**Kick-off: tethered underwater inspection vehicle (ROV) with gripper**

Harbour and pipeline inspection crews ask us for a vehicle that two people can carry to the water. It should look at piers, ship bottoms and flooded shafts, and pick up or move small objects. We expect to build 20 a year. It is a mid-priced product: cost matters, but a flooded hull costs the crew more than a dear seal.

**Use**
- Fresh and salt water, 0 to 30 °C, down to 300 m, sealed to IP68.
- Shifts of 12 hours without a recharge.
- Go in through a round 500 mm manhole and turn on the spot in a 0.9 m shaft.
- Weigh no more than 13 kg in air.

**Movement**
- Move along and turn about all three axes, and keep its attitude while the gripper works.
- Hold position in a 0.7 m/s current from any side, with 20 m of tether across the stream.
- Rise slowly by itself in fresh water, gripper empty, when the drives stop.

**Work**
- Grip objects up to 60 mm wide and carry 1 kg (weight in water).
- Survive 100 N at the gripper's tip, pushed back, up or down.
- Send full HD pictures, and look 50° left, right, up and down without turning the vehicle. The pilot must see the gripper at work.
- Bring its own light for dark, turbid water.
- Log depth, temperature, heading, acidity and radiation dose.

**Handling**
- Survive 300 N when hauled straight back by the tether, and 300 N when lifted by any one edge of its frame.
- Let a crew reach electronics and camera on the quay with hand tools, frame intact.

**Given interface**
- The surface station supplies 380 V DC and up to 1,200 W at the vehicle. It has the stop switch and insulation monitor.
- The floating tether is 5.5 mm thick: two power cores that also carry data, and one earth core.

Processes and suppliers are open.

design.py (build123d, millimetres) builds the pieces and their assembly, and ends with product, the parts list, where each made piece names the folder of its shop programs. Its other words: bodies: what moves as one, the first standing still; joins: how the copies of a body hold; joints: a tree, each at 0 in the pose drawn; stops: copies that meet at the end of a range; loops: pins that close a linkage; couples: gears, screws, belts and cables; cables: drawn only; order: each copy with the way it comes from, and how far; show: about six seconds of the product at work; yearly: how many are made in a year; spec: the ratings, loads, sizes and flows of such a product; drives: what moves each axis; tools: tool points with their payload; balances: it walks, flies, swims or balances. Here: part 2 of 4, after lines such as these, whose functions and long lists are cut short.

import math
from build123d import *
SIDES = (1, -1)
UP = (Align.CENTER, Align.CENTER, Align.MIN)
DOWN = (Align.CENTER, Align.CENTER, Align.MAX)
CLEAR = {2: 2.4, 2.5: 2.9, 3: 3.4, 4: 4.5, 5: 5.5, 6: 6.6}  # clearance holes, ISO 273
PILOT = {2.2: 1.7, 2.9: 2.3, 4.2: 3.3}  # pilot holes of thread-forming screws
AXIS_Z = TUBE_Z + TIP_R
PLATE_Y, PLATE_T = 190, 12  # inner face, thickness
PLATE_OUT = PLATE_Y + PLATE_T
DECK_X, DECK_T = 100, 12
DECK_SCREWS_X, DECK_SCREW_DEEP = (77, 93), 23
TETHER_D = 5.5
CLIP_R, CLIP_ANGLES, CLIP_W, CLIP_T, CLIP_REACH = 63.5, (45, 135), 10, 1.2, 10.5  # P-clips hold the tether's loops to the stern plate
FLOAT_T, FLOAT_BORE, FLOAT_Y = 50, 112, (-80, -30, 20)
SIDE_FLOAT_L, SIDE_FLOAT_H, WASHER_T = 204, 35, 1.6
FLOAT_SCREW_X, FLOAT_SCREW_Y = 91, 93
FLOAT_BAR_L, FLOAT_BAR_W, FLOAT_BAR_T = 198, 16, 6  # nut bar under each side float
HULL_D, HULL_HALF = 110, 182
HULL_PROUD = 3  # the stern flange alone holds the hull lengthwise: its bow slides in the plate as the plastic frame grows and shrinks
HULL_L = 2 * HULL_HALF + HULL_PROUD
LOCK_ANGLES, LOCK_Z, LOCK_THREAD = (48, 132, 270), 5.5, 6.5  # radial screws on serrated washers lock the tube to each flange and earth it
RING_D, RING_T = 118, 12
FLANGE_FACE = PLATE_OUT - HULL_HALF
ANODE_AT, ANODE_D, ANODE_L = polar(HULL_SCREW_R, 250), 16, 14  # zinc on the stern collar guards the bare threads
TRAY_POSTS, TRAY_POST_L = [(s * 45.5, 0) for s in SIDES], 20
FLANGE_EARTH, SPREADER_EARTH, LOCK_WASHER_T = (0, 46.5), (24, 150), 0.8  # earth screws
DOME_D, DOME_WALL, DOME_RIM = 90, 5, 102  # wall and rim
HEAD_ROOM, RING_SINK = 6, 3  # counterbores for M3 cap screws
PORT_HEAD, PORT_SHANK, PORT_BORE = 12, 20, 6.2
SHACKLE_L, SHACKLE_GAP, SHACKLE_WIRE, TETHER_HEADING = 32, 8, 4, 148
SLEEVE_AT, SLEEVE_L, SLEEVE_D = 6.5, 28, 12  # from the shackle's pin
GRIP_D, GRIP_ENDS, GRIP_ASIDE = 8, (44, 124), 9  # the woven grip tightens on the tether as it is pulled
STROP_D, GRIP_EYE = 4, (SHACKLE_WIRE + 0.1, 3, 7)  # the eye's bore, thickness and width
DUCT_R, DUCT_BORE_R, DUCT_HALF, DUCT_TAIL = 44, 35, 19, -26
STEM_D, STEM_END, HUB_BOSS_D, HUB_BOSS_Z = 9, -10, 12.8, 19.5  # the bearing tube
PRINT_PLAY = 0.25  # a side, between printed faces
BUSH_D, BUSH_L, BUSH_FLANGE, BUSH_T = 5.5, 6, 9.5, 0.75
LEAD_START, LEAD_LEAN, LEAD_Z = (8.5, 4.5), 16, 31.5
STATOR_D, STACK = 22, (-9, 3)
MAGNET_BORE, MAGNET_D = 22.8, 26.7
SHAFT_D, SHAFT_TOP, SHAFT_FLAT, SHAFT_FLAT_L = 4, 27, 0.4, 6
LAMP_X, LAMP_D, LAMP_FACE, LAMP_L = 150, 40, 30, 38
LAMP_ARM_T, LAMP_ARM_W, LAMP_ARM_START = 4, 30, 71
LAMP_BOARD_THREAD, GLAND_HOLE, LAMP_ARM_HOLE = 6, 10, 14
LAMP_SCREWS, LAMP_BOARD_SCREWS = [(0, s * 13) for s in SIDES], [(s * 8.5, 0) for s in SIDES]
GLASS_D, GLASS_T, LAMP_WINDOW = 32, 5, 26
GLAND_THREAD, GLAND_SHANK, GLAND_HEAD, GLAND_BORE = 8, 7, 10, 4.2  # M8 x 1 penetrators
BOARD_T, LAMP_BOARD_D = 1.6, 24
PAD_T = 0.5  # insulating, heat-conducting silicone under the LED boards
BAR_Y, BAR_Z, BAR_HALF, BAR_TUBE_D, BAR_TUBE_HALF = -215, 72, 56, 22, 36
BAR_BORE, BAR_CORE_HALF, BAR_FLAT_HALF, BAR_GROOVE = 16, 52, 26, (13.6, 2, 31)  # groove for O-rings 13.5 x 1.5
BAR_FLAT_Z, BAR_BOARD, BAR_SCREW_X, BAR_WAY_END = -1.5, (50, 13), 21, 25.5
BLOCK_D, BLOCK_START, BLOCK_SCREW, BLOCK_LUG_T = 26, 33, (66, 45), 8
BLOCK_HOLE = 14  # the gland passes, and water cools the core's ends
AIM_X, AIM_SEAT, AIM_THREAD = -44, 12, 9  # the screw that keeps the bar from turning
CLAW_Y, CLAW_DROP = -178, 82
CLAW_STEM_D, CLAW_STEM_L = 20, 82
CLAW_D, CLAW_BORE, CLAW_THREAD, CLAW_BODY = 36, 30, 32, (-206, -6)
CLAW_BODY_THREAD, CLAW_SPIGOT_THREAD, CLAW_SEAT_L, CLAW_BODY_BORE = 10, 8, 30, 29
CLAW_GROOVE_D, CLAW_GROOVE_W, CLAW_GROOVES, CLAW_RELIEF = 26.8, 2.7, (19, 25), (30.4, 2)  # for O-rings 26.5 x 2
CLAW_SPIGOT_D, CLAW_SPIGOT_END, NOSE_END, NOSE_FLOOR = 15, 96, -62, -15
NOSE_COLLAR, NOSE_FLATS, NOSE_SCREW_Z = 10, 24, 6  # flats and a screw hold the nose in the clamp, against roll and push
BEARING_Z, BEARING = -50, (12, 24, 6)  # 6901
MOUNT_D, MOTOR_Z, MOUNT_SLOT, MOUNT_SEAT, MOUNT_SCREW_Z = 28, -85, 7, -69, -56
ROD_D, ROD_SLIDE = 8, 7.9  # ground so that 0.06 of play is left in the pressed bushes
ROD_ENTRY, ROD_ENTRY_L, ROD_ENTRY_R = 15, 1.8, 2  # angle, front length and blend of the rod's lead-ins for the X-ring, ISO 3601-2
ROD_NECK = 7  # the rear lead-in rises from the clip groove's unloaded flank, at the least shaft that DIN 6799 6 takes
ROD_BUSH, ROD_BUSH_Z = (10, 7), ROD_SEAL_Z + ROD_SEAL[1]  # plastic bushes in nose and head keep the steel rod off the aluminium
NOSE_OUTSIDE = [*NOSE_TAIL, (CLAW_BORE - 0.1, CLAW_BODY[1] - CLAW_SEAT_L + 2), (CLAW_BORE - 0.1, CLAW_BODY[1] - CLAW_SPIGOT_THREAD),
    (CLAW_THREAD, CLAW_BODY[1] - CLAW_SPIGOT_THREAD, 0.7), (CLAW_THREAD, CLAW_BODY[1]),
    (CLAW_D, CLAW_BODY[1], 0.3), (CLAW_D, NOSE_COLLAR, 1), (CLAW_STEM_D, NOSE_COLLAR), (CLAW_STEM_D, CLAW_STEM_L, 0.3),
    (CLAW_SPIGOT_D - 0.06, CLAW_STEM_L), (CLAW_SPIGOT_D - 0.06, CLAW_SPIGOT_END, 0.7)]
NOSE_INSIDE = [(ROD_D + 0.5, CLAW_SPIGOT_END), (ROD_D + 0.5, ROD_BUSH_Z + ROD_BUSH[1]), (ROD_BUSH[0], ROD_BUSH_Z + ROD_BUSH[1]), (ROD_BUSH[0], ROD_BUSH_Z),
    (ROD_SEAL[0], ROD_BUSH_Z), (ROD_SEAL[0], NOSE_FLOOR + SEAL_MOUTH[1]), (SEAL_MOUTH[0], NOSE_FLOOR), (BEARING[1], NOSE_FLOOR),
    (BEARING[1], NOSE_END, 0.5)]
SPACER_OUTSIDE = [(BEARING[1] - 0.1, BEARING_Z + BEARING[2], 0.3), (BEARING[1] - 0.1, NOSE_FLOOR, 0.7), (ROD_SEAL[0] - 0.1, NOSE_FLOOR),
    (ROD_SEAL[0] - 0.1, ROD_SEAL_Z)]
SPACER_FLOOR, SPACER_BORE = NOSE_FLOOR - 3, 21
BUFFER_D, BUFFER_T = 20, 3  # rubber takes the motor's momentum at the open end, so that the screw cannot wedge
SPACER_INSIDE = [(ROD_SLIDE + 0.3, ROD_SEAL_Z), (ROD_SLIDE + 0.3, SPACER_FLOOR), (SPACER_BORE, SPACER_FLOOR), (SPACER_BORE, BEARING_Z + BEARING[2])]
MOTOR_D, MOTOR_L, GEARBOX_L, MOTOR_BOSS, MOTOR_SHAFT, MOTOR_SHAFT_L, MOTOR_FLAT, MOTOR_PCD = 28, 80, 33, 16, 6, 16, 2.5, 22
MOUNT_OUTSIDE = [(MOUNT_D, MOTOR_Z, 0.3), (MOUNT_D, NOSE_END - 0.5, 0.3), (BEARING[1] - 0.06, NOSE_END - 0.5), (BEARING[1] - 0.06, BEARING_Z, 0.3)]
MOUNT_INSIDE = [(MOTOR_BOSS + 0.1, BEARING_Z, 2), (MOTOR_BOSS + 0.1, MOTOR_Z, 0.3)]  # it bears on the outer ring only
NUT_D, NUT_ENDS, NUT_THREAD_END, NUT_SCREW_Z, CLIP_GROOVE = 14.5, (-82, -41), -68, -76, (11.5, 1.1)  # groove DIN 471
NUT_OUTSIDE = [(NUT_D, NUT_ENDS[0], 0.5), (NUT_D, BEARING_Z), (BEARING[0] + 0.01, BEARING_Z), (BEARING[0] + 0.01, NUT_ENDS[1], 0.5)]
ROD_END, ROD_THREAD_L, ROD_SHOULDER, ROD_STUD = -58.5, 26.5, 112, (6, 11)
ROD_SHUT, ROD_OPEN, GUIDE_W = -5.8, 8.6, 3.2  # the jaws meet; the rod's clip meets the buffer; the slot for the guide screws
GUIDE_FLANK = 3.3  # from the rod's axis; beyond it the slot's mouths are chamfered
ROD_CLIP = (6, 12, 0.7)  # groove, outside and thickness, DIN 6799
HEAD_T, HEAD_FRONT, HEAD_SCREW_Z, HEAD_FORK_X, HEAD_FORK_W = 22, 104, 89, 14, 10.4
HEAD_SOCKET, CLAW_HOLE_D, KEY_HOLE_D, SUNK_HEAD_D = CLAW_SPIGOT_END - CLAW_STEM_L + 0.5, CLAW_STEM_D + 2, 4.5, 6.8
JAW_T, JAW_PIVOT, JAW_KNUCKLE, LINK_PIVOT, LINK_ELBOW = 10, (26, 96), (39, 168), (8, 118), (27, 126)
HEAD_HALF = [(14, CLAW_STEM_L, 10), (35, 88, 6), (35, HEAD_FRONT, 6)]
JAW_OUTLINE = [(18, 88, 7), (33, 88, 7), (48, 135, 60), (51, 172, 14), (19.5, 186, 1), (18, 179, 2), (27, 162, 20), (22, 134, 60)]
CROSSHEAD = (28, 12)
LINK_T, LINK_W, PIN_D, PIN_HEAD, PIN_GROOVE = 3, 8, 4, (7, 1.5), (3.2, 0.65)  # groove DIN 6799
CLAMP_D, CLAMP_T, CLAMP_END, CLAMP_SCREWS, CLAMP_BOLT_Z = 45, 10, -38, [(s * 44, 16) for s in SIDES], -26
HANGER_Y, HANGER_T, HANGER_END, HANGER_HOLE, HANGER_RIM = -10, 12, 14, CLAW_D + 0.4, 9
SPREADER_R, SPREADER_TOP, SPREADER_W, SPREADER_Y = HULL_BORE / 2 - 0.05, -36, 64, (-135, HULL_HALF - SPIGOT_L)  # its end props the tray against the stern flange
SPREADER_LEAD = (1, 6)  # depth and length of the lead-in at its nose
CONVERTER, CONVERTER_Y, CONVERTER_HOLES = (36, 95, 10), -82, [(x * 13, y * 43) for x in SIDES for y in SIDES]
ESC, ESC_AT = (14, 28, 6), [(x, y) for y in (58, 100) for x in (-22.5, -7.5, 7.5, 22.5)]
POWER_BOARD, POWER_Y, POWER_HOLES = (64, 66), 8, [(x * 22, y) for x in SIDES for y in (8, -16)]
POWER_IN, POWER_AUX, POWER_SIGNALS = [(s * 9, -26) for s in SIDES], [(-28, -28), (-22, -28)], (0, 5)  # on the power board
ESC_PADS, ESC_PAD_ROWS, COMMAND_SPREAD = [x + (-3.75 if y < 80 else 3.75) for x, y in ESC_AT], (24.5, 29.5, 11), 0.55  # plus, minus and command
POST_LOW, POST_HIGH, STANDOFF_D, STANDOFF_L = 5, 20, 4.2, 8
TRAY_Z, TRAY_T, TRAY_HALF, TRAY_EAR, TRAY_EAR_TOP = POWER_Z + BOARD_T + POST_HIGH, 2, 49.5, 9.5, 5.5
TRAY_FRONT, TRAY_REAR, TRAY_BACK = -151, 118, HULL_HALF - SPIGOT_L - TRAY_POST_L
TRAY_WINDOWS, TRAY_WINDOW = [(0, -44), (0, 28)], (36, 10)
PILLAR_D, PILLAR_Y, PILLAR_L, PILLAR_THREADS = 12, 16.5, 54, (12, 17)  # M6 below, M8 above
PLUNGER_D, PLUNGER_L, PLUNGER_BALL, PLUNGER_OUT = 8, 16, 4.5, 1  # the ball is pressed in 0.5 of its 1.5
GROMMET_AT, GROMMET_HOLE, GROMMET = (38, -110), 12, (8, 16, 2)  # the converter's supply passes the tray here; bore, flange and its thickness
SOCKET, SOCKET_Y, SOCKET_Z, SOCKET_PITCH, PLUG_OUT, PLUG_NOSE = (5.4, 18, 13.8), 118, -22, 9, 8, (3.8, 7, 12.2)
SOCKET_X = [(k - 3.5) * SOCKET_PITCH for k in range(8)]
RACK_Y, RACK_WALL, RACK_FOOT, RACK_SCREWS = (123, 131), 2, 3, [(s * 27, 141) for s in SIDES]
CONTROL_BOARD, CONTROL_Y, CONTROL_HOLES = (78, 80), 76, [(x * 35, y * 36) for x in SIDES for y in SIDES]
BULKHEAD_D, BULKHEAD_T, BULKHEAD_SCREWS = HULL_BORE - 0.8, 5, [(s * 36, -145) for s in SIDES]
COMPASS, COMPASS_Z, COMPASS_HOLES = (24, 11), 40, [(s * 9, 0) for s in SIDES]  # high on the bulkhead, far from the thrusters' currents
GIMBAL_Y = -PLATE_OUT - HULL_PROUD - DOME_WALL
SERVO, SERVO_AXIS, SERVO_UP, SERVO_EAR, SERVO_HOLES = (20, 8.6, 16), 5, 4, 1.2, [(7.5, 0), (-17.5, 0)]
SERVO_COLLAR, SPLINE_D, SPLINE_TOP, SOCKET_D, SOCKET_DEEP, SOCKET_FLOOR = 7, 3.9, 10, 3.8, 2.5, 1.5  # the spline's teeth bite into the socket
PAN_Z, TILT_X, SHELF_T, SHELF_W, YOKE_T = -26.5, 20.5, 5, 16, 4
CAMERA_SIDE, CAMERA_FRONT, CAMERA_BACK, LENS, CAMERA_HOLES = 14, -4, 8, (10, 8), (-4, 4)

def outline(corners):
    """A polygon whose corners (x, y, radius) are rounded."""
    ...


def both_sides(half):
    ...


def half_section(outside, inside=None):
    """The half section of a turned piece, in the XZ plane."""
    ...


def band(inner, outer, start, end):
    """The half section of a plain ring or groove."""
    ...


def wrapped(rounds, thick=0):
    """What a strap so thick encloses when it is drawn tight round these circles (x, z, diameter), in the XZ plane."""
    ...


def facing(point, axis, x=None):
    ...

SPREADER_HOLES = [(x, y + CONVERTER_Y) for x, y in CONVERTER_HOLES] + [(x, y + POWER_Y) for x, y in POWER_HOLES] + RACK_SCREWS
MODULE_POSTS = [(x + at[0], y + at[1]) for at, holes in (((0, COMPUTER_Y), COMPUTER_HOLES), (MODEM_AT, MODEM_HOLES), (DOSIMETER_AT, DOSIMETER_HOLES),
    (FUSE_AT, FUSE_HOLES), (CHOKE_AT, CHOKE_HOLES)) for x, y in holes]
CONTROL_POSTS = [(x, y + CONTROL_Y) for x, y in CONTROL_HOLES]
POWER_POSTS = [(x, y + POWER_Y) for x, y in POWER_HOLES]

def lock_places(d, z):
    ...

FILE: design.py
def make_lamp_arm():
    with BuildPart() as arm:
        with BuildSketch():
            with Locations(((LAMP_ARM_START + LAMP_X) / 2, 0)):
                RectangleRounded(LAMP_X - LAMP_ARM_START, LAMP_ARM_W, 3)
            with Locations((LAMP_X, 0)):
                Circle(LAMP_D / 2 + 1)
        extrude(amount=LAMP_ARM_T)
        with Locations(*[(x, 0) for x in DECK_SCREWS_X]):
            Hole(CLEAR[4] / 2)
        with Locations((LAMP_X, 0)):
            Hole(LAMP_ARM_HOLE / 2)
            with Locations(*LAMP_SCREWS):
                Hole(CLEAR[3] / 2)
    return arm.part


def make_lamp_board():
    with BuildPart() as board:
        Cylinder(LAMP_BOARD_D / 2, BOARD_T, align=UP)
        with Locations(*LAMP_BOARD_SCREWS):
            Hole(1.1)
    return board.part


BAR_CORE_OUTSIDE = [(BAR_BORE - 0.1, -BAR_CORE_HALF, 0.5), (BAR_BORE - 0.1, BAR_CORE_HALF, 0.5)]
BAR_SCREWS = [(s * BAR_SCREW_X, -2) for s in SIDES]
BAR_GLAND = facing((BAR_CORE_HALF, 0, 0), (1, 0, 0))
AIM_SCREW, AIM_HOLE = (facing((AIM_X, -y, 0), (0, -1, 0)) for y in (AIM_SEAT, BAR_BORE / 2))


def make_bar_core():
    d, wide, at = BAR_GROOVE
    with BuildPart() as core:
        revolve(Rot(0, 90, 0) * half_section(BAR_CORE_OUTSIDE), Axis.X)
        for s in SIDES:
            revolve(Rot(0, 90, 0) * band(d, BAR_TUBE_D, s * at - wide / 2, s * at + wide / 2), Axis.X, mode=Mode.SUBTRACT)
        with Locations((0, 0, BAR_FLAT_Z)):
            Box(2 * BAR_FLAT_HALF, BAR_TUBE_D, BAR_TUBE_D, align=UP, mode=Mode.SUBTRACT)
            with Locations(*BAR_SCREWS):
                Hole(1)
        with Locations(BAR_GLAND):
            CounterBoreHole((GLAND_THREAD - 1) / 2, GLAND_THREAD / 2, GLAND_HOLE, BAR_CORE_HALF - BAR_WAY_END)
        with Locations(AIM_HOLE):
            Hole(1.5, AIM_THREAD)
    return core.part


BAR_TUBE_OUTSIDE, BAR_TUBE_INSIDE = [(BAR_TUBE_D, -s * BAR_TUBE_HALF, 0.3) for s in SIDES], [(BAR_BORE, s * BAR_TUBE_HALF, 0.7) for s in SIDES]


def make_bar_tube():
    with BuildPart() as tube:
        revolve(half_section(BAR_TUBE_OUTSIDE, BAR_TUBE_INSIDE), Axis.Z)
    return tube.part


def make_bar_board():
    with BuildPart() as board:
        Box(*BAR_BOARD, BOARD_T, align=UP)
        with Locations(*BAR_SCREWS):
            Hole(1.1)
    return board.part


def make_right_bar_block():
    """Its origin is the middle of the bar, z points forward."""
    back, screw = BAR_Y + PLATE_OUT, (BLOCK_SCREW[0], BLOCK_SCREW[1] - BAR_Z)
    with BuildPart() as block:
        with BuildSketch(Plane.YZ.offset(BLOCK_START)):
            Circle(BLOCK_D / 2)
            with Locations((0, back)):
                Rectangle(BLOCK_D - 4, BLOCK_LUG_T, align=(Align.CENTER, Align.MIN))
        extrude(amount=BAR_HALF - BLOCK_START)
        with BuildSketch(Plane.XY.offset(back)):
            SlotCenterPoint(((screw[0] + BAR_HALF - 8) / 2, (screw[1] - 8) / 2), screw, 14)
        extrude(amount=BLOCK_LUG_T)
        with Locations(Rot(0, 90, 0)):
            Cylinder(BAR_TUBE_D / 2 + 0.2, 2 * BAR_TUBE_HALF + 0.6, mode=Mode.SUBTRACT)
            Cylinder(BAR_BORE / 2, 2 * BAR_CORE_HALF, mode=Mode.SUBTRACT)
            Hole(BLOCK_HOLE / 2)
        with Locations(screw):
            Hole(CLEAR[4] / 2)
    return block.part


def make_left_bar_block():
    with BuildPart() as block:
        add(mirror(make_right_bar_block(), Plane.YZ, mode=Mode.PRIVATE))
        with Locations(AIM_SCREW):
            Cylinder(HEAD_ROOM / 2 + PRINT_PLAY, 2, align=UP, mode=Mode.SUBTRACT)
            Hole(CLEAR[3] / 2, AIM_SEAT / 2)
    return block.part


# ---------------------------------------------------------------- claw

GUIDE_SCREWS = [facing((0, s * HEAD_T / 2, HEAD_SCREW_Z), (0, s, 0)) for s in SIDES]
MOUNT_SCREWS = [facing((s * MOUNT_D / 2, 0, MOUNT_SCREW_Z), (s, 0, 0)) for s in SIDES]
MOTOR_SCREWS = [(0, s * MOTOR_PCD / 2) for s in SIDES]
CLAW_BODY_INSIDE = [(CLAW_THREAD, 0), (CLAW_THREAD, -CLAW_BODY_THREAD - 1), (CLAW_BORE + 1, -CLAW_BODY_THREAD - 1), (CLAW_BORE, -CLAW_BODY_THREAD - 2.5),
    (CLAW_BORE, -CLAW_SEAT_L), (CLAW_BODY_BORE, -CLAW_SEAT_L - 1)]  # from each end
CLAW_BODY_L = CLAW_BODY[1] - CLAW_BODY[0]
CLAW_BODY_OUTSIDE = [(CLAW_D, -CLAW_BODY_L, 0.3), (CLAW_D, 0, 0.3)]
CLAW_CAP_T, CLAW_CAP_L, CAP_SCREW_Z, CAP_LAND = 6, 28.5, 4.5, CLAW_THREAD - 0.1  # it is pushed in, so the motor's plug and leads don't twist
CLAW_CAP_OUTSIDE = [(CLAW_BORE - 0.1, -CLAW_CAP_L, 0.5), (CLAW_BORE - 0.1, -CLAW_SPIGOT_THREAD), (CAP_LAND, -CLAW_SPIGOT_THREAD, 0.7), (CAP_LAND, 0),
    (CLAW_D, 0, 0.8), (CLAW_D, CLAW_CAP_T, 1)]  # a blade goes under its chamfer
CLAW_CAP_INSIDE = [(GLAND_THREAD, CLAW_CAP_T), (GLAND_THREAD, -9), (20, -9), (20, -CLAW_CAP_L, 0.5)]
CAP_SCREW_HOLES = [facing((s * CAP_LAND / 2, 0, -CAP_SCREW_Z), (s, 0, 0)) for s in SIDES]
BODY_SCREW_HOLES = [facing((s * CLAW_D / 2, 0, CAP_SCREW_Z - CLAW_BODY_L), (s, 0, 0)) for s in SIDES]
NOSE_LOCK_HOLE, NOSE_LOCK = (facing((0, -across / 2, NOSE_SCREW_Z), (0, -1, 0)) for across in (NOSE_FLATS, CLAMP_D))
ROD_CLIP_Z = SPACER_FLOOR - BUFFER_T - ROD_OPEN - ROD_CLIP[2]
ROD_CLIP_GROOVE = (ROD_CLIP_Z, ROD_CLIP_Z + ROD_CLIP[2] + 0.05)
ROD_REAR_CREST = ROD_CLIP_GROOVE[1] + (ROD_SLIDE - ROD_NECK) / 2 / math.tan(math.radians(ROD_ENTRY))
ROD_CREST, ROD_ENTRY_D = ROD_SHOULDER - ROD_ENTRY_L, ROD_SLIDE - 2 * ROD_ENTRY_L * math.tan(math.radians(ROD_ENTRY))
ROD_OUTSIDE = [(ROD_D, ROD_END, 0.8), (ROD_D, ROD_END + ROD_THREAD_L), (ROD_SLIDE, ROD_END + ROD_THREAD_L), (ROD_SLIDE, ROD_CLIP_Z),
    (ROD_NECK, ROD_CLIP_Z), (ROD_NECK, ROD_CLIP_GROOVE[1]), (ROD_SLIDE, ROD_REAR_CREST), (ROD_SLIDE, ROD_CREST),
    (ROD_ENTRY_D, ROD_SHOULDER), (ROD_STUD[0], ROD_SHOULDER), (ROD_STUD[0], ROD_SHOULDER + ROD_STUD[1], 0.6)]
ROD_RELIEF = (4.6, 2)
GUIDE_SLOT = (HEAD_SCREW_Z - ROD_OPEN - 1, HEAD_SCREW_Z - ROD_SHUT + 1)  # centres of its ends, which the screws never reach


def make_claw_nose():
    with BuildPart() as nose:
        revolve(half_section(NOSE_OUTSIDE, NOSE_INSIDE), Axis.Z)
        for z in CLAW_GROOVES:
            revolve(band(CLAW_GROOVE_D, CLAW_D, CLAW_BODY[1] - z - CLAW_GROOVE_W / 2, CLAW_BODY[1] - z + CLAW_GROOVE_W / 2), Axis.Z, mode=Mode.SUBTRACT)
        revolve(band(CLAW_RELIEF[0], CLAW_D, CLAW_BODY[1] - CLAW_RELIEF[1], CLAW_BODY[1]), Axis.Z, mode=Mode.SUBTRACT)
        with GridLocations(0, NOSE_FLATS + CLAW_D, 1, 2):
            Box(CLAW_D, CLAW_D, NOSE_COLLAR, align=UP, mode=Mode.SUBTRACT)
        with Locations(NOSE_LOCK_HOLE):
            Hole(2, NOSE_FLATS / 2)
        with Locations(*GUIDE_SCREWS):
            Hole(1.5, HEAD_T / 2)
        with Locations(*MOUNT_SCREWS):
            CounterSinkHole(CLEAR[3] / 2, SUNK_HEAD_D / 2, 4, 90)
    return nose.part


def make_claw_body():
    with BuildPart() as body:
        revolve(half_section(CLAW_BODY_OUTSIDE, CLAW_BODY_INSIDE + [(d, -CLAW_BODY_L - z) for d, z in reversed(CLAW_BODY_INSIDE)]), Axis.Z)
        with Locations(*BODY_SCREW_HOLES):
            Hole(CLEAR[3] / 2, CLAW_D - CLAW_THREAD)
    return body.part


def make_claw_cap():
    with BuildPart() as cap:
        revolve(half_section(CLAW_CAP_OUTSIDE, CLAW_CAP_INSIDE), Axis.Z)
        for z in CLAW_GROOVES:
            revolve(band(CLAW_GROOVE_D, CLAW_D, -z - CLAW_GROOVE_W / 2, -z + CLAW_GROOVE_W / 2), Axis.Z, mode=Mode.SUBTRACT)
        with Locations(*CAP_SCREW_HOLES):
            Hole(1.5, LOCK_THREAD)
    return cap.part


def make_seal_spacer():
    with BuildPart() as spacer:
        revolve(half_section(SPACER_OUTSIDE, SPACER_INSIDE), Axis.Z)
    return spacer.part


def make_motor_mount():
    with BuildPart() as mount:
        revolve(half_section(MOUNT_OUTSIDE, MOUNT_INSIDE), Axis.Z)
        with Locations((0, 0, MOUNT_SEAT)):
            Box(MOUNT_SLOT, 2 * MOUNT_D, MOUNT_D, align=UP, mode=Mode.SUBTRACT)  # room for the motor screws' heads
        with Locations(*[(x, y, MOUNT_SEAT) for x, y in MOTOR_SCREWS]):
            Hole(CLEAR[3] / 2)
        with Locations(*MOUNT_SCREWS):
            Hole(1.5, MOUNT_D / 2)
        with Locations(facing((MOUNT_D / 2, 0, NUT_SCREW_Z), (1, 0, 0))):
            Hole(KEY_HOLE_D / 2, MOUNT_D / 2)  # the key reaches the set screw here
    return mount.part


def make_drive_nut():
    clip = BEARING_Z + BEARING[2]
    with BuildPart() as nut:
        revolve(half_section(NUT_OUTSIDE, [(ROD_D, NUT_ENDS[1]), (ROD_D, NUT_THREAD_END), (MOTOR_SHAFT, NUT_THREAD_END), (MOTOR_SHAFT, NUT_ENDS[0])]), Axis.Z)
        revolve(band(CLIP_GROOVE[0], NUT_D, clip, clip + CLIP_GROOVE[1]), Axis.Z, mode=Mode.SUBTRACT)
        with Locations(facing((NUT_D / 2, 0, NUT_SCREW_Z), (1, 0, 0))):
            Hole(1.5, NUT_D / 2)
    return nut.part


def make_claw_rod():
    with BuildPart() as rod:
        with BuildSketch(Plane.XZ) as section:
            add(Plane.XZ.to_local_coords(half_section(ROD_OUTSIDE)))
            fillet([section.vertices().sort_by_distance((ROD_SLIDE / 2, z, 0))[0] for z in (ROD_REAR_CREST, ROD_CREST)], ROD_ENTRY_R)
        revolve(axis=Axis.Z)
        revolve(band(ROD_RELIEF[0], ROD_D, ROD_SHOULDER, ROD_SHOULDER + ROD_RELIEF[1]), Axis.Z, mode=Mode.SUBTRACT)
        revolve(band(ROD_CLIP[0], ROD_CLIP[1], *ROD_CLIP_GROOVE), Axis.Z, mode=Mode.SUBTRACT)
        with BuildSketch(Plane((0, 0, sum(GUIDE_SLOT) / 2), x_dir=(0, 0, 1), z_dir=(0, 1, 0))):
            SlotCenterToCenter(GUIDE_SLOT[1] - GUIDE_SLOT[0], GUIDE_W)
        extrude(amount=ROD_D, both=True, mode=Mode.SUBTRACT)
        for s in SIDES:
            with BuildSketch(Plane((0, s * GUIDE_FLANK, sum(GUIDE_SLOT) / 2), x_dir=(0, 0, 1), z_dir=(0, s, 0))):
                SlotCenterToCenter(GUIDE_SLOT[1] - GUIDE_SLOT[0], GUIDE_W)
            extrude(amount=ROD_D / 2 - GUIDE_FLANK, taper=-45, mode=Mode.SUBTRACT)
    return rod.part


def make_claw_head():
    """Like jaw, link and crosshead it lies in the XY plane, with y forward."""
    with BuildPart() as head:
        extrude(outline(both_sides(HEAD_HALF)), HEAD_T / 2, both=True)
        with Locations(*[(s * (HEAD_FORK_X + HEAD_T), JAW_PIVOT[1]) for s in SIDES]):
            Box(2 * HEAD_T, 2 * HEAD_T, HEAD_FORK_W, mode=Mode.SUBTRACT)
        with Locations(facing((0, CLAW_STEM_L, 0), (0, -1, 0))):
            CounterBoreHole(ROD_BUSH[0] / 2, CLAW_SPIGOT_D / 2, HEAD_SOCKET)
        with Locations(*both_sides([JAW_PIVOT])):
            Hole(PIN_D / 2)
        with Locations((0, HEAD_SCREW_Z)):
            Hole(CLEAR[3] / 2)
    return head.part


def make_crosshead():
    with BuildPart() as crosshead:
        with BuildSketch():
            RectangleRounded(*CROSSHEAD, 5)
        extrude(amount=JAW_T / 2, both=True)
        with GridLocations(2 * LINK_PIVOT[0], 0, 2, 1):
            Hole(PIN_D / 2)
        with Locations(Rot(90, 0, 0)):
            Hole(ROD_STUD[0] / 2)
    return crosshead.part


def make_jaw():
    with BuildPart() as jaw:
        extrude(outline(JAW_OUTLINE), JAW_T / 2, both=True)
        with Locations(JAW_PIVOT, JAW_KNUCKLE):
            Hole(PIN_D / 2)
    return jaw.part


def make_link():
    with BuildPart() as link:
        with BuildSketch():
            with BuildLine():
                FilletPolyline(LINK_PIVOT, LINK_ELBOW, JAW_KNUCKLE, radius=10)
                offset(amount=LINK_W / 2, side=Side.BOTH)
            make_face()
        extrude(amount=LINK_T)
        with Locations(LINK_PIVOT, JAW_KNUCKLE):
            Hole(PIN_D / 2)
    return link.part


JAW_GRIP, LINK_GRIP = HEAD_T + 0.2, JAW_T + 2 * LINK_T + 0.4


def pin_outside(grip):
    return [(PIN_D - 0.06, -grip - 2.2, 0.3), (PIN_D - 0.06, 0), (PIN_HEAD[0], 0), (PIN_HEAD[0], PIN_HEAD[1], 0.5)]


def clevis_pin(grip):
    with BuildPart(mode=Mode.PRIVATE) as pin:
        revolve(half_section(pin_outside(grip)), Axis.Z)
        revolve(band(PIN_GROOVE[0], PIN_HEAD[0], -grip - PIN_GROOVE[1], -grip), Axis.Z, mode=Mode.SUBTRACT)
    return pin.part


def make_jaw_pin():
    return clevis_pin(JAW_GRIP)


def make_link_pin():
    return clevis_pin(LINK_GRIP)

CLAMP_FRONT, CLAMP_LUG = PLATE_Y + CLAW_Y, (19, -CLAMP_D / 2 - 4)  # against the bow plate; width of the lugs and height of their bolt


def make_claw_clamp():
    with BuildPart() as clamp:
        with BuildSketch(Plane.XY.offset(CLAMP_FRONT)):
            add(outline(both_sides([(12, -CLAMP_D / 2, 12), (CLAMP_SCREWS[0][0] + 8, 10, 6), (CLAMP_SCREWS[0][0] + 8, 24, 6)])))
        extrude(amount=-CLAMP_T)
        with Locations((0, 0, CLAMP_END)):
            Cylinder(CLAMP_D / 2 - 0.5, CLAMP_FRONT - CLAMP_END - 3, align=UP)
        with Locations((0, CLAMP_LUG[1] + 3, CLAMP_BOLT_Z)):
            Box(CLAMP_LUG[0], 16, 14)
        with Locations((0, CLAW_DROP, 2)):
            Cylinder(RING_D / 2 + 0.5, CLAMP_FRONT, align=UP, mode=Mode.SUBTRACT)
        Cylinder(CLAW_D / 2 + 0.15, -2 * CLAMP_END, align=DOWN, mode=Mode.SUBTRACT)
        with BuildSketch():
            Circle(CLAW_D / 2 + 0.15)
            Rectangle(CLAMP_D, NOSE_FLATS + 0.3, mode=Mode.INTERSECT)
        extrude(amount=CLAMP_FRONT, mode=Mode.SUBTRACT)
        with Locations(NOSE_LOCK):
            Hole(CLEAR[4] / 2, CLAMP_D / 2)
        with Locations((0, 0, CLAMP_END / 3)):
            Box(2, CLAMP_D, -CLAMP_END, align=(Align.CENTER, Align.MAX, Align.MAX), mode=Mode.SUBTRACT)  # the slit
            Box(2 * CLAMP_D, CLAMP_D, 2, align=(Align.CENTER, Align.MAX, Align.CENTER), mode=Mode.SUBTRACT)  # frees the two jaws
        with Locations(facing((0, CLAMP_LUG[1], CLAMP_BOLT_Z), (1, 0, 0))):
            Hole(CLEAR[4] / 2)
        with Locations(*CLAMP_SCREWS):
            Hole(CLEAR[5] / 2)
    return clamp.part


BARS_UNDERSIDE = -DECK_T / 2 - SIDE_FLOAT_H - FLOAT_BAR_T
HANGER_SEATS = [facing((s * FLOAT_SCREW_X, BARS_UNDERSIDE - HANGER_END, 0), (0, -1, 0)) for s in SIDES]


def make_claw_hanger():
    """It lies in the XY plane, with y up and its origin on the hull's axis."""
    tip, seat, keel = FLOAT_SCREW_X + FLOAT_BAR_W / 2, BARS_UNDERSIDE - HANGER_END, -CLAW_DROP - HANGER_HOLE / 2 - HANGER_RIM
    with BuildPart() as hanger:
        with BuildSketch():
            add(outline(both_sides([(tip, BARS_UNDERSIDE), (tip, seat), (tip - 24, seat, 10), (HANGER_HOLE / 2 - 2, keel, 20)])))
            Circle(FLOAT_BORE / 2, mode=Mode.SUBTRACT)
        extrude(amount=HANGER_T / 2, both=True)
        with Locations((0, -CLAW_DROP)):
            Hole(HANGER_HOLE / 2)
        with Locations(*HANGER_SEATS):
            Hole(CLEAR[5] / 2, HANGER_END)
    return hanger.part


# ---------------------------------------------------------------- inside the hull

def make_heat_spreader():
    (nose, tail), (deep, long) = SPREADER_Y, SPREADER_LEAD
    with BuildPart() as spreader:
        revolve(Rot(-90, 0, 0) * half_section([(2 * (SPREADER_R - deep), nose), (2 * SPREADER_R, nose + long), (2 * SPREADER_R, tail)]), Axis.Y)
        with Locations((0, 0, SPREADER_TOP)):
            Box(SPREADER_W, HULL_L, SPREADER_R, align=DOWN, mode=Mode.INTERSECT)
        with Locations(*SPREADER_HOLES, SPREADER_EARTH):
            Hole(1.5)
    return spreader.part


TRAY_BEND = TRAY_BACK - 2 * TRAY_T  # where the ears begin to bend


def tray_floor():
    half = [(TRAY_HALF, TRAY_FRONT, 2), (TRAY_HALF, TRAY_BEND), (TRAY_HALF - TRAY_EAR, TRAY_BEND), (TRAY_HALF - TRAY_EAR, TRAY_REAR, 2)]
    with BuildSketch(mode=Mode.PRIVATE) as floor:
        add(outline(both_sides(half)))
        with Locations(*TRAY_WINDOWS):
            SlotOverall(*TRAY_WINDOW, mode=Mode.SUBTRACT)
        with Locations(*POWER_POSTS, *BULKHEAD_SCREWS):
            Circle(CLEAR[3] / 2, mode=Mode.SUBTRACT)
        with Locations((0, PILLAR_Y)):
            Circle(CLEAR[6] / 2, mode=Mode.SUBTRACT)
        with Locations(GROMMET_AT):
            Circle(GROMMET_HOLE / 2, mode=Mode.SUBTRACT)
    return floor.sketch


def make_tray():
    with BuildPart() as tray:
        extrude(tray_floor(), TRAY_T, dir=(0, 0, 1))
        revolve(tray.faces().group_by(Axis.Y)[-1], Axis((0, TRAY_BEND, 2 * TRAY_T), (1, 0, 0)), 90)
        extrude(tray.faces().group_by(Axis.Z)[-1], TRAY_EAR_TOP - TRAY_Z - 2 * TRAY_T, dir=(0, 0, 1))
        with Locations(*CONTROL_POSTS, *MODULE_POSTS):
            Hole(STANDOFF_D / 2)  # for self-clinching standoffs
        with Locations(*[facing((x, TRAY_BACK, z - TRAY_Z), (0, 1, 0)) for x, z in TRAY_POSTS]):
            Hole(CLEAR[3] / 2, 2 * TRAY_T)
    return tray.part


def make_socket_rack():
    front, rear = RACK_Y
    with BuildPart() as rack:
        with BuildSketch(Plane.XZ.offset(-rear)):
            with Locations((0, SOCKET_Z)):
                RectangleRounded(2 * (SOCKET_X[-1] + RACK_WALL) + SOCKET[0], SOCKET[2] + 2 * RACK_WALL, 1)
            with Locations((0, SPREADER_TOP)):
                Rectangle(SPREADER_W - 2, SOCKET_Z - SPREADER_TOP, align=(Align.CENTER, Align.MIN))
            with Locations(*[(x, SOCKET_Z) for x in SOCKET_X]):
                Rectangle(SOCKET[0] + 0.2, SOCKET[2] + 0.2, mode=Mode.SUBTRACT)
        extrude(amount=rear - front)
        with BuildSketch(Plane.XY.offset(SPREADER_TOP)):
            for x, y in RACK_SCREWS:
                SlotCenterPoint((x, (y + rear) / 2), (x, y), 7)
        extrude(amount=RACK_FOOT)
        with Locations(*[(x, y, SPREADER_TOP + RACK_FOOT) for x, y in RACK_SCREWS]):
            Hole(CLEAR[3] / 2, RACK_FOOT)
    return rack.part


PILLAR_OUTSIDE = [(PILLAR_D, 0, 0.3), (PILLAR_D, PILLAR_L, 0.5)]


def make_pillar():
    low, high = PILLAR_THREADS[0], PILLAR_L - PILLAR_THREADS[1]
    with BuildPart() as pillar:
        revolve(half_section(PILLAR_OUTSIDE, [(PLUNGER_D, PILLAR_L), (PLUNGER_D, high), (5, high), (5, low), (6, low), (6, 0)]), Axis.Z)
    return pillar.part


def circuit_board(size, holes):
    with BuildPart(mode=Mode.PRIVATE) as board:
        Box(*size, BOARD_T, align=UP)
        with Locations(*holes):
            Hole(1.6)
    return board.part


def make_power_board():
    with BuildPart() as board:
        add(circuit_board(POWER_BOARD, POWER_HOLES))
        with Locations(*POWER_IN):
            Hole(2.2)  # for wires of 6 mm2
        with Locations(*[(x, y) for x in ESC_PADS for y in ESC_PAD_ROWS[:2]], *POWER_AUX):
            Hole(1.75 / 2)  # for wires of 1 mm2
    return board.part


def make_control_board():
    return circuit_board(CONTROL_BOARD, CONTROL_HOLES)


PAN_SEAT = facing((0, 0, PAN_Z), (0, 0, 1), (0, -1, 0))  # the servos, from where the camera's axes cross
TILT_SEAT = facing((TILT_X, 0, 0), (-1, 0, 0), (0, -1, 0))
YOKE_SOCKET = facing((0, 0, PAN_Z + SPLINE_TOP - SOCKET_DEEP), (0, 0, -1))
CRADLE_SOCKET = facing((TILT_X - SPLINE_TOP + SOCKET_DEEP, 0, 0), (1, 0, 0))
SERVO_MIDDLE = (SERVO_AXIS - SERVO[0] / 2, 0)
COMPASS_SEAT = facing((0, TRAY_FRONT, COMPASS_Z), (0, 1, 0), (-1, 0, 0))


def make_camera_bracket():
    nose = GIMBAL_Y - 11
    with BuildPart() as bracket:
        with BuildSketch(Plane.XZ.offset(-TRAY_FRONT)):
            Circle(BULKHEAD_D / 2)
            with Locations((0, 14)):
                SlotOverall(72, 38, mode=Mode.SUBTRACT)
        extrude(amount=BULKHEAD_T)
        chamfer(bracket.edges().filter_by(GeomType.CIRCLE).group_by(SortBy.RADIUS)[-1], 1)
        with Locations((0, TRAY_FRONT, TRAY_Z)):
            Box(84, 11, 9, align=(Align.CENTER, Align.MIN, Align.MAX))
        with Locations(*[(x, y, TRAY_Z) for x, y in BULKHEAD_SCREWS]):
            Hole(PILOT[2.9] / 2)
        with Locations(COMPASS_SEAT):
            with Locations(*COMPASS_HOLES):
                Hole(PILOT[2.2] / 2)
        with BuildSketch(Plane.YZ):
            Polygon((nose, PAN_Z - SHELF_T), (TRAY_FRONT - 1, PAN_Z - SHELF_T), (TRAY_FRONT - 1, PAN_Z + 12), (GIMBAL_Y + 32, PAN_Z), (nose, PAN_Z), align=None)
        extrude(amount=SHELF_W / 2, both=True)
        with Locations(Pos(0, GIMBAL_Y, 0) * PAN_SEAT):
            with Locations(SERVO_MIDDLE):
                Box(SERVO[0] + 0.5, SERVO[1] + 0.5, SERVO[2], mode=Mode.SUBTRACT)
            with Locations(*SERVO_HOLES):
                Hole(PILOT[2.2] / 2)
    return bracket.part


def make_pan_yoke():
    top = PAN_Z + SPLINE_TOP + SOCKET_FLOOR
    with BuildPart() as yoke:
        with BuildSketch(Plane.XY.offset(top)):
            Circle(6)
            Rectangle(TILT_X - SERVO_EAR, 12, align=(Align.MIN, Align.CENTER))
        extrude(amount=-YOKE_T)
        with BuildSketch(Plane(TILT_SEAT).offset(SERVO_EAR)):
            add(outline([(-6, top - YOKE_T), (6, top - YOKE_T), (11, -6, 2), (11, 7, 2), (-21, 7, 2), (-21, -7, 2)]))
        extrude(amount=YOKE_T)
        with Locations(TILT_SEAT):
            with Locations(SERVO_MIDDLE):
                Box(SERVO[0] + 0.5, SERVO[1] + 0.5, SERVO[2], mode=Mode.SUBTRACT)
            with Locations(*SERVO_HOLES):
                Hole(PILOT[2.2] / 2)
        with Locations(YOKE_SOCKET):
            CounterBoreHole(CLEAR[2] / 2, SOCKET_D / 2, SOCKET_DEEP)
    return yoke.part


def make_tilt_cradle():
    inner = TILT_X - SPLINE_TOP - SOCKET_FLOOR
    with BuildPart() as cradle:
        with BuildSketch(Plane.YZ.offset(inner)):
            Circle(4)
            Rectangle(CAMERA_BACK + 2, 7, align=(Align.MIN, Align.CENTER))
        extrude(amount=YOKE_T)
        with Locations((inner, CAMERA_BACK, 0)):
            Box(inner + CAMERA_SIDE / 2, 2, 7, align=(Align.MAX, Align.MIN, Align.CENTER))
        with Locations(CRADLE_SOCKET):
            CounterBoreHole(CLEAR[2] / 2, SOCKET_D / 2, SOCKET_DEEP)
        with Locations(*[facing((x, CAMERA_BACK, 0), (0, 1, 0)) for x in CAMERA_HOLES]):
            Hole(CLEAR[2] / 2)
    return cradle.part


# ---------------------------------------------------------------- bought parts

def hexagon(across):
    with BuildSketch(mode=Mode.PRIVATE) as sketch:
        RegularPolygon(across / 2, 6, major_radius=False)
    return sketch.sketch


def make_cap_screw(d, length):
    """ISO 4762"""
    head, key = {2: (3.8, 1.5), 2.5: (4.5, 2), 3: (5.5, 2.5), 4: (7, 3), 6: (10, 5)}[d]
    with BuildPart() as screw:
        revolve(half_section([(d, -length, 0.12 * d), (d, 0), (head, 0), (head, d, 0.1 * d)]), Axis.Z)
        extrude(Pos(0, 0, 0.45 * d) * hexagon(key), d, mode=Mode.SUBTRACT)
    return screw.part


def make_button_screw(d, length):
    """ISO 7380"""
    head, key, high = {3: 5.7, 4: 7.6, 5: 9.5, 6: 10.5}[d], {3: 2, 4: 2.5, 5: 3, 6: 4}[d], 0.55 * d
    with BuildPart() as screw:
        revolve(half_section([(d, -length, 0.12 * d), (d, 0), (head, 0), (head, 0.15 * high), (0.91 * head, 0.4 * high), (0.7 * head, 0.75 * high),
            (1.25 * key, high)]), Axis.Z)
        extrude(Pos(0, 0, 0.4 * high) * hexagon(key), d, mode=Mode.SUBTRACT)
    return screw.part


def make_countersunk_screw(d, length):
    """ISO 10642"""
    with BuildPart() as screw:
        revolve(half_section([(d, -length, 0.1 * d), (d, -0.62 * d), (2.24 * d, 0)]), Axis.Z)
        extrude(hexagon(2), -0.44 * d, mode=Mode.SUBTRACT)
    return screw.part


def make_tapping_screw(d, length):
    with BuildPart() as screw:
        revolve(half_section([(0.2 * d, -length), (d, 0.8 * d - length), (d, 0), (1.9 * d, 0), (1.9 * d, 0.48 * d), (1.25 * d, 0.83 * d)]), Axis.Z)
        with Locations((0, 0, 0.38 * d)):
            for turn in (0, 90):
                Box(d, 0.22 * d, d, rotation=(0, 0, turn), align=UP, mode=Mode.SUBTRACT)
    return screw.part


def make_set_screw(d, length):
    """ISO 4026"""
    with BuildPart() as screw:
        revolve(half_section([(d, -length, 0.12 * d), (d, 0)]), Axis.Z)
        extrude(hexagon(d / 2), -0.39 * length, mode=Mode.SUBTRACT)
    return screw.part


def make_ring(inner, outer, start, end):
    """Washers, inserts, spacers, standoffs and bearing rings."""
    with BuildPart() as ring:
        revolve(band(inner, outer, start, end), Axis.Z)
    return ring.part


def make_lock_nut(d):
    """ISO 10511"""
    across, hexagon_high, high = {4: (7, 3.2, 5), 5: (8, 4.7, 6.2)}[d]
    with BuildPart() as nut:
        extrude(hexagon(across), hexagon_high)
        revolve(half_section([(across - 0.4, hexagon_high), (across - 0.4, high, 0.5)]), Axis.Z)
        Hole(d / 2)
    return nut.part


def make_cable_tie(size, rounds):
    """Drawn tight round circles (x, z, diameter), with its head beside the one that stands out furthest."""
    wide, thick, head = size
    x, z, d = max(rounds, key=lambda circle: circle[0] + circle[2] / 2)
    with BuildPart() as tie:
        extrude(wrapped(rounds, thick), wide / 2, both=True)
        with Locations((x + d / 2 + thick / 2, 0, z + math.copysign(head[2] / 2 - d / 2 + 0.1, z))):
            Box(*head, align=(Align.MIN, Align.CENTER, Align.CENTER))
        extrude(wrapped(rounds), head[1], both=True, mode=Mode.SUBTRACT)
    return tie.part


def make_p_clip():
    """Shut on the tether, which runs along y; its legs lie on z = 0."""
    with BuildPart() as clip:
        with BuildSketch(Plane.XZ):
            Rectangle(CLIP_REACH + CLIP_W / 2, 2 * CLIP_T, align=(Align.MIN, Align.MIN))
            with Locations((0, TETHER_D / 2 + CLIP_T)):
                Circle(TETHER_D / 2 + CLIP_T)
                Circle(TETHER_D / 2, mode=Mode.SUBTRACT)
        extrude(amount=CLIP_W / 2, both=True)
        fillet(clip.edges().filter_by(Axis.Z).group_by(Axis.X)[-1], 0.4 * CLIP_W)
        with Locations((CLIP_REACH, 0)):
            Hole(2.2)
    return clip.part


def make_grommet():
    bore, flange, thick = GROMMET
    with BuildPart() as grommet:
        revolve(half_section([(flange, -thick, 0.6), (flange, 0), (GROMMET_HOLE, 0), (GROMMET_HOLE, TRAY_T), (flange, TRAY_T), (flange, TRAY_T + thick, 0.6)]), Axis.Z)
        Hole(bore / 2)
    return grommet.part


def plug_nose():
    """Two bevelled corners key it."""
    with BuildSketch(Plane.XZ, mode=Mode.PRIVATE) as nose:
        Rectangle(PLUG_NOSE[0], PLUG_NOSE[2])
        chamfer(nose.vertices().group_by(Axis.Y)[-1], 1.2)
    return nose.sketch


def make_thruster_socket():
    """Its mouth is at y = 0, as is the plug's shoulder."""
    with BuildPart() as socket:
        Box(*SOCKET, align=(Align.CENTER, Align.MAX, Align.CENTER))
        extrude(plug_nose(), PLUG_NOSE[1] + 0.5, dir=(0, -1, 0), mode=Mode.SUBTRACT)
    return socket.part


def make_thruster_plug():
    with BuildPart() as plug:
        Box(SOCKET[0], PLUG_OUT, SOCKET[2], align=(Align.CENTER, Align.MIN, Align.CENTER))
        extrude(plug_nose(), PLUG_NOSE[1], dir=(0, -1, 0))
    return plug.part


def make_panel_nut():
    with BuildPart() as nut:
        extrude(hexagon(13), 3)
        Hole(5)
    return nut.part


HEXAGON_STANDOFF_MALE_M = 3  # both threads, major diameter
HEXAGON_STANDOFF_MALE_PITCH = 0.5  # thread pitch
HEXAGON_STANDOFF_MALE_L = TRAY_POST_L  # length of the hexagon, the height that it gives
HEXAGON_STANDOFF_MALE_STUD = 6  # stud length
HEXAGON_STANDOFF_MALE_AF = 5.5  # width across flats
HEXAGON_STANDOFF_MALE_DEPTH = 6  # female thread depth


def make_hexagon_standoff_male_standoff():
    up, down = (Align.CENTER, Align.CENTER, Align.MIN), (Align.CENTER, Align.CENTER, Align.MAX)
    with BuildPart() as standoff:
        Cylinder(0.59 * HEXAGON_STANDOFF_MALE_AF, HEXAGON_STANDOFF_MALE_L, align=up)
        chamfer(standoff.edges().filter_by(GeomType.CIRCLE), 0.08 * HEXAGON_STANDOFF_MALE_AF)  # turned ends, which cut the hexagon's corners
        with BuildSketch():
            RegularPolygon(HEXAGON_STANDOFF_MALE_AF / 2, 6, major_radius=False, rotation=30)
        extrude(amount=HEXAGON_STANDOFF_MALE_L, mode=Mode.INTERSECT)
        with Locations((0, 0, HEXAGON_STANDOFF_MALE_L)):
            Cylinder(HEXAGON_STANDOFF_MALE_M / 2, HEXAGON_STANDOFF_MALE_DEPTH, align=down, mode=Mode.SUBTRACT)  # female thread, at its major diameter
        Cylinder(HEXAGON_STANDOFF_MALE_M / 2 - 0.65 * HEXAGON_STANDOFF_MALE_PITCH, 1.5 * HEXAGON_STANDOFF_MALE_PITCH, align=down)  # undercut
        with Locations((0, 0, -1.5 * HEXAGON_STANDOFF_MALE_PITCH)):
            Cylinder(HEXAGON_STANDOFF_MALE_M / 2, HEXAGON_STANDOFF_MALE_STUD - 1.5 * HEXAGON_STANDOFF_MALE_PITCH, align=down)  # stud
        chamfer(standoff.edges().group_by(Axis.Z)[0], 0.6 * HEXAGON_STANDOFF_MALE_PITCH)
    return standoff.part


RING_TERMINAL_HOLE = 3.2  # hole in the ring
RING_TERMINAL_B = 5.7  # ring's outer diameter
RING_TERMINAL_T = 0.75  # ring thickness
RING_TERMINAL_F = 5  # from the stud's axis to the sleeve
RING_TERMINAL_H = 10  # sleeve length
RING_TERMINAL_BARREL = 3.3  # barrel's outer diameter; its bore is BARREL - 2 T
RING_TERMINAL_BARRELL = 4.8  # barrel length
RING_TERMINAL_SLEEVE = 4.3  # sleeve diameter before crimping


def make_ring_terminal_terminal():
    with BuildPart() as terminal:
        with BuildSketch():
            Circle(RING_TERMINAL_B / 2)
            with Locations((RING_TERMINAL_F / 2 - 0.1, 0)):
                Rectangle(RING_TERMINAL_F - 0.2, 0.85 * RING_TERMINAL_BARREL)  # the neck, which runs into the barrel
            Circle(RING_TERMINAL_HOLE / 2, mode=Mode.SUBTRACT)
        extrude(amount=RING_TERMINAL_T)
        with BuildSketch(Plane.YZ.offset(RING_TERMINAL_F - 0.8)):
            with Locations((0, RING_TERMINAL_BARREL / 2)):
                Circle(RING_TERMINAL_BARREL / 2)
                Circle(RING_TERMINAL_BARREL / 2 - RING_TERMINAL_T, mode=Mode.SUBTRACT)
        extrude(amount=RING_TERMINAL_BARRELL)
    return terminal.part


def make_ring_terminal_sleeve():
    with BuildPart() as sleeve:
        with BuildSketch(Plane.YZ.offset(RING_TERMINAL_F)):
            with Locations((0, RING_TERMINAL_BARREL / 2)):
                Circle(RING_TERMINAL_SLEEVE / 2)
                Circle(RING_TERMINAL_BARREL / 2 + 0.03, mode=Mode.SUBTRACT)
        extrude(amount=RING_TERMINAL_H)
        fillet(sleeve.edges().filter_by(GeomType.CIRCLE).group_by(Axis.X)[-1].sort_by(SortBy.RADIUS)[-1], 0.2)
    return sleeve.part


def make_o_ring(bore, cord):
    with BuildPart() as ring:
        Torus((bore + cord) / 2, cord / 2)
    return ring.part


def make_x_ring(bore, cord):
    with BuildPart() as ring:
        with BuildSketch(Plane.XZ):
            with Locations(((bore + cord) / 2, 0)):
                Rectangle(0.7 * cord, 0.7 * cord)
                with GridLocations(0.56 * cord, 0.56 * cord, 2, 2):
                    Circle(0.22 * cord)
        revolve(axis=Axis.Z)
    return ring.part


def make_e_clip(groove, outside, thick):
    """DIN 6799"""
    with BuildPart() as clip:
        revolve(band(groove, outside, 0, thick), Axis.Z)
        Box(outside, 0.85 * groove, 2, align=(Align.MIN, Align.CENTER, Align.CENTER), mode=Mode.SUBTRACT)
    return clip.part


def make_circlip():
    """DIN 471 12 x 1"""
    with BuildPart() as clip:
        revolve(band(CLIP_GROOVE[0], 14.7, 0, 1), Axis.Z)
        with Locations((7.2, 2), (7.2, -2)):
            Cylinder(1.4, 1, align=UP)
            Hole(0.6)
        Box(10, 1, 3, align=(Align.MIN, Align.CENTER, Align.CENTER), mode=Mode.SUBTRACT)
    return clip.part


def make_bush():
    with BuildPart() as bush:
        revolve(half_section([(BUSH_D + 0.04, BUSH_T - BUSH_L, 0.3), (BUSH_D + 0.04, 0), (BUSH_FLANGE, 0), (BUSH_FLANGE, BUSH_T)]), Axis.Z)
        Hole(SHAFT_D / 2)
    return bush.part


def make_stator():
    middle, high = sum(STACK) / 2, STACK[1] - STACK[0]
    with BuildPart() as stator:
        with Locations((0, 0, middle)):
            Cylinder(STATOR_D / 2, high)
            with PolarLocations(STATOR_D / 2, 9, 20):
                Box(4, 1.2, high, mode=Mode.SUBTRACT)
            with PolarLocations(8.2, 9):
                Box(3.6, 4.2, 2 * (LEAD_START[1] - middle))  # coils
        Hole(STEM_D / 2)
    return stator.part


def make_magnet_ring():
    with BuildPart() as ring:
        revolve(band(MAGNET_BORE, MAGNET_D, *STACK), Axis.Z)
        with PolarLocations(MAGNET_BORE / 2, 12):
            Box(1.6, 0.8, 2 * DUCT_HALF, mode=Mode.SUBTRACT)
    return ring.part


def make_penetrator(thread, shank, head, bore, seal):
    """A hollow bolt with a hexagon, a groove for its O-ring under the head, and the cable potted in its bore."""
    with BuildPart() as bolt:
        revolve(half_section([(thread, -shank, 0.6), (thread, 0), (thread + 5.6, 0), (thread + 5.6, 2.5), (thread + 2, 2.5), (thread + 2, head - 4),
            (thread, head)]), Axis.Z)
        extrude(Pos(0, 0, 2.5) * hexagon(thread + 3), head - 6.5)
        revolve(band(seal - 0.4, seal + 3.8, 0, 1.15), Axis.Z, mode=Mode.SUBTRACT)
        if bore:
            Hole(bore / 2)
    return bolt.part


def make_port_fitting(d, length):
    """Depth sensor, pH probe and vent plug: a blind M10 x 1 bolt that carries a round nose."""
    with BuildPart() as fitting:
        add(make_penetrator(10, PORT_SHANK, PORT_HEAD, 0, 11))
        revolve(half_section([(d, PORT_HEAD - 1), (d, length, 1)]), Axis.Z)
        with Locations((0, 0, length)):
            Hole(d / 4, 2)
    return fitting.part


def make_gearbox():
    with BuildPart() as box:
        revolve(half_section([(MOTOR_D - 0.2, -GEARBOX_L, 0.4), (MOTOR_D - 0.2, 0, 0.4), (MOTOR_BOSS, 0), (MOTOR_BOSS, 2)]), Axis.Z)
        with PolarLocations(MOTOR_PCD / 2, 4):
            Hole(1.5, 5)
        Cylinder(MOTOR_SHAFT / 2 + 0.1, 10, mode=Mode.SUBTRACT)
    return box.part


def make_motor():
    with BuildPart() as motor:
        revolve(half_section([(9, -MOTOR_L - 2), (9, -MOTOR_L), (MOTOR_D - 0.3, -MOTOR_L, 0.8), (MOTOR_D - 0.3, -GEARBOX_L)]), Axis.Z)
        with Locations(*[(s * 9, 0, -MOTOR_L) for s in SIDES]):
            Box(0.5, 2.5, 6, align=DOWN)  # terminals
    return motor.part


def make_motor_shaft():
    with BuildPart() as shaft:
        revolve(half_section([(MOTOR_SHAFT - 0.02, -5), (MOTOR_SHAFT - 0.02, MOTOR_SHAFT_L, 0.4)]), Axis.Z)
        with Locations((MOTOR_FLAT, 0, 4)):
            Box(MOTOR_SHAFT, MOTOR_SHAFT, MOTOR_SHAFT_L, align=(Align.MIN, Align.CENTER, Align.MIN), mode=Mode.SUBTRACT)
    return shaft.part


def make_servo_case():
    with BuildPart() as case:
        with Locations((*SERVO_MIDDLE, SERVO_UP)):
            Box(*SERVO, align=DOWN)
        with Locations(SERVO_MIDDLE):
            Box(SERVO[0] + 9, SERVO[1], SERVO_EAR, align=UP)
        Cylinder(3.6, SERVO_COLLAR, align=UP)
        with Locations(*SERVO_HOLES):
            Hole(1.15)
        with Locations((0, 0, SERVO_COLLAR)):
            Hole(SPLINE_D / 2 + 0.05, 4)
    return case.part


def make_servo_output():
    with BuildPart() as output:
        revolve(half_section([(SPLINE_D, SERVO_COLLAR - 4), (SPLINE_D, SPLINE_TOP, 0.2)]), Axis.Z)
        with Locations((0, 0, SPLINE_TOP)):
            Hole(1, 4.5)
    return output.part


def make_camera():
    with BuildPart() as camera:
        with BuildSketch(Plane.XZ.offset(-CAMERA_BACK)):
            RectangleRounded(CAMERA_SIDE, CAMERA_SIDE, 1)
        extrude(amount=CAMERA_BACK - CAMERA_FRONT)
        with Locations(facing((0, CAMERA_FRONT, 0), (0, -1, 0))):
            Cylinder(LENS[0] / 2, LENS[1], align=UP)
            with Locations((0, 0, LENS[1])):
                Hole(LENS[0] / 2 - 1.5, 1)
        with Locations(*[facing((x, CAMERA_BACK, 0), (0, 1, 0)) for x in CAMERA_HOLES]):
            Hole(1, 4)
    return camera.part


def make_converter():
    with BuildPart() as brick:
        Box(*CONVERTER[:2], 3, align=UP)
        Box(CONVERTER[0], CONVERTER[1] - 17, CONVERTER[2], align=UP)
        with GridLocations(8, CONVERTER[1] - 10, 2, 2):
            Box(6, 7, 7, align=UP)  # terminals
        with Locations(*CONVERTER_HOLES):
            Hole(CLEAR[3] / 2)
    return brick.part


def make_speed_controller():
    with BuildPart() as module:
        Box(*ESC, align=UP)
        chamfer(module.edges().filter_by(Axis.Y).group_by(Axis.Z)[-1], 1)
    return module.part


def make_module(size, holes, parts):
    """A bought board; parts are its chips and sockets (x, y, wide, long, high)."""
    with BuildPart() as module:
        with BuildSketch():
            RectangleRounded(*size, 3)
        extrude(amount=BOARD_T)
        for x, y, *box in parts:
            with Locations((x, y, BOARD_T)):
                Box(*box, align=UP)
        with Locations(*holes):
            Hole(1.35)
    return module.part


def make_plunger_body():
    with BuildPart() as body:
        revolve(half_section([(PLUNGER_D, -PLUNGER_L, 0.6), (PLUNGER_D, 0, 0.6)]), Axis.Z)
        Cylinder(PLUNGER_BALL / 2 + 0.05, 0.6 * PLUNGER_L, align=DOWN, mode=Mode.SUBTRACT)
        with Locations((0, 0, -PLUNGER_L)):
            Box(PLUNGER_D, 1.2, 1.5, align=UP, mode=Mode.SUBTRACT)
    return body.part


def make_plunger_ball():
    with BuildPart() as ball:
        with Locations((0, 0, PLUNGER_OUT)):
            Sphere(PLUNGER_BALL / 2, align=DOWN)
    return ball.part


def make_leak_probe():
    with BuildPart() as probe:
        Box(12, 5, 2, align=UP)
    return probe.part


def make_dome():
    with BuildPart() as dome:
        with Locations((0, 0, DOME_WALL)):
            Sphere(DOME_D / 2, arc_size1=0, align=UP)
        Cylinder(DOME_RIM / 2, DOME_WALL, align=UP)
        with Locations((0, 0, DOME_WALL)):
            Sphere(DOME_D / 2 - DOME_WALL, arc_size1=0, align=UP, mode=Mode.SUBTRACT)
        Cylinder(DOME_D / 2 - DOME_WALL, DOME_WALL, align=UP, mode=Mode.SUBTRACT)
    return dome.part


def make_lamp_glass():
    with BuildPart() as glass:
        Cylinder(GLASS_D / 2, GLASS_T, align=UP)
    return glass.part


def make_lamp_pad():
    with BuildPart() as pad:
        Cylinder(LAMP_BOARD_D / 2, PAD_T, align=UP)
        Hole((GLAND_THREAD - 1) / 2)
        with Locations(*LAMP_BOARD_SCREWS):
            Hole(CLEAR[2] / 2)
    return pad.part


def make_bar_pad():
    with BuildPart() as pad:
        Box(*BAR_BOARD, PAD_T, align=UP)
        with Locations(*BAR_SCREWS):
            Hole(CLEAR[2] / 2)
    return pad.part


def make_shackle_bow():
    leg = (SHACKLE_GAP + SHACKLE_WIRE) / 2
    with BuildPart() as bow:
        with BuildLine(Plane.XZ):
            Line((0, leg), (SHACKLE_L - leg, leg))
            ThreePointArc((SHACKLE_L - leg, leg), (SHACKLE_L, 0), (SHACKLE_L - leg, -leg))
            Line((SHACKLE_L - leg, -leg), (0, -leg))
        with BuildSketch(Plane((0, 0, leg), z_dir=(1, 0, 0))):
            Circle(SHACKLE_WIRE / 2 - 0.2)
        sweep()
        with Locations((0, 0, leg), (0, 0, -leg)):
            Cylinder(SHACKLE_WIRE, SHACKLE_WIRE)
        with Locations((0, 0, leg + SHACKLE_WIRE / 2)):
            CounterBoreHole(SHACKLE_WIRE / 2, SHACKLE_WIRE / 2 + 0.1, SHACKLE_WIRE + 1)
    return bow.part


def make_shackle_pin():
    with BuildPart() as pin:
        revolve(half_section([(SHACKLE_WIRE, -SHACKLE_GAP - 2 * SHACKLE_WIRE, 0.4), (SHACKLE_WIRE, 0), (7, 0), (7, 2.5, 0.5)]), Axis.Z)
        extrude(Pos(0, 0, 0.8) * hexagon(2.5), 3, mode=Mode.SUBTRACT)
    return pin.part


def make_tether_sleeve():
    with BuildPart() as sleeve:
        revolve(half_section([(SLEEVE_D - 2, 0), (SLEEVE_D, 4), (SLEEVE_D, SLEEVE_L - 8), (SLEEVE_D - 3, SLEEVE_L)]), Axis.Z)
        Hole(STROP_D / 2 + 0.05)
    return sleeve.part


def make_tether_grip():
    """The eye lies round the shackle's pin, and a strop runs from it through the sleeve to the woven stocking."""
    (bore, cord, wide), (mouth, tail) = GRIP_EYE, GRIP_ENDS
    eye = (bore + cord) / 2
    stocking = facing((mouth, -GRIP_ASIDE, 0), (1, 0, 0))
    with BuildPart() as grip:
        with BuildLine():
            FilletPolyline((eye, 0), (SLEEVE_AT + SLEEVE_L + 4, 0), (mouth + 14, 1 - GRIP_ASIDE), radius=12)
        with BuildSketch(Plane.YZ.offset(eye)):
            Circle(STROP_D / 2)
        sweep()
        with BuildSketch(Plane.XZ):
            with Locations((eye, 0)):
                SlotOverall(wide, cord, rotation=90)
        revolve(axis=Axis.Z)
        with Locations(stocking):
            Cylinder(GRIP_D / 2, tail - mouth, align=UP)
            Hole(TETHER_D / 2 + 0.05)
    return grip.part


# ---------------------------------------------------------------- places

X, Y, Z = Vector(1, 0, 0), Vector(0, 1, 0), Vector(0, 0, 1)
FLIP = Rot(180, 0, 0)
HULL = Pos(0, 0, AXIS_Z)
STERN_PLATE, BOW_PLATE = (HULL * facing((0, s * PLATE_OUT, 0), (0, -s, 0), (s, 0, 0)) for s in SIDES)
FACES = STERN_FACE, BOW_FACE = [HULL * facing((0, s * PLATE_OUT, 0), (0, s, 0), (-s, 0, 0)) for s in SIDES]
DOME_FACE = BOW_FACE * Pos(0, 0, HULL_PROUD)
ENDS = [face * Pos(0, 0, -FLANGE_FACE) for face in (STERN_FACE, DOME_FACE)]
LOCKS = [end * place for end in ENDS for place in lock_places(HULL_D, -LOCK_Z)]
ANODE = ENDS[0] * Pos(*ANODE_AT, 0) * FLIP
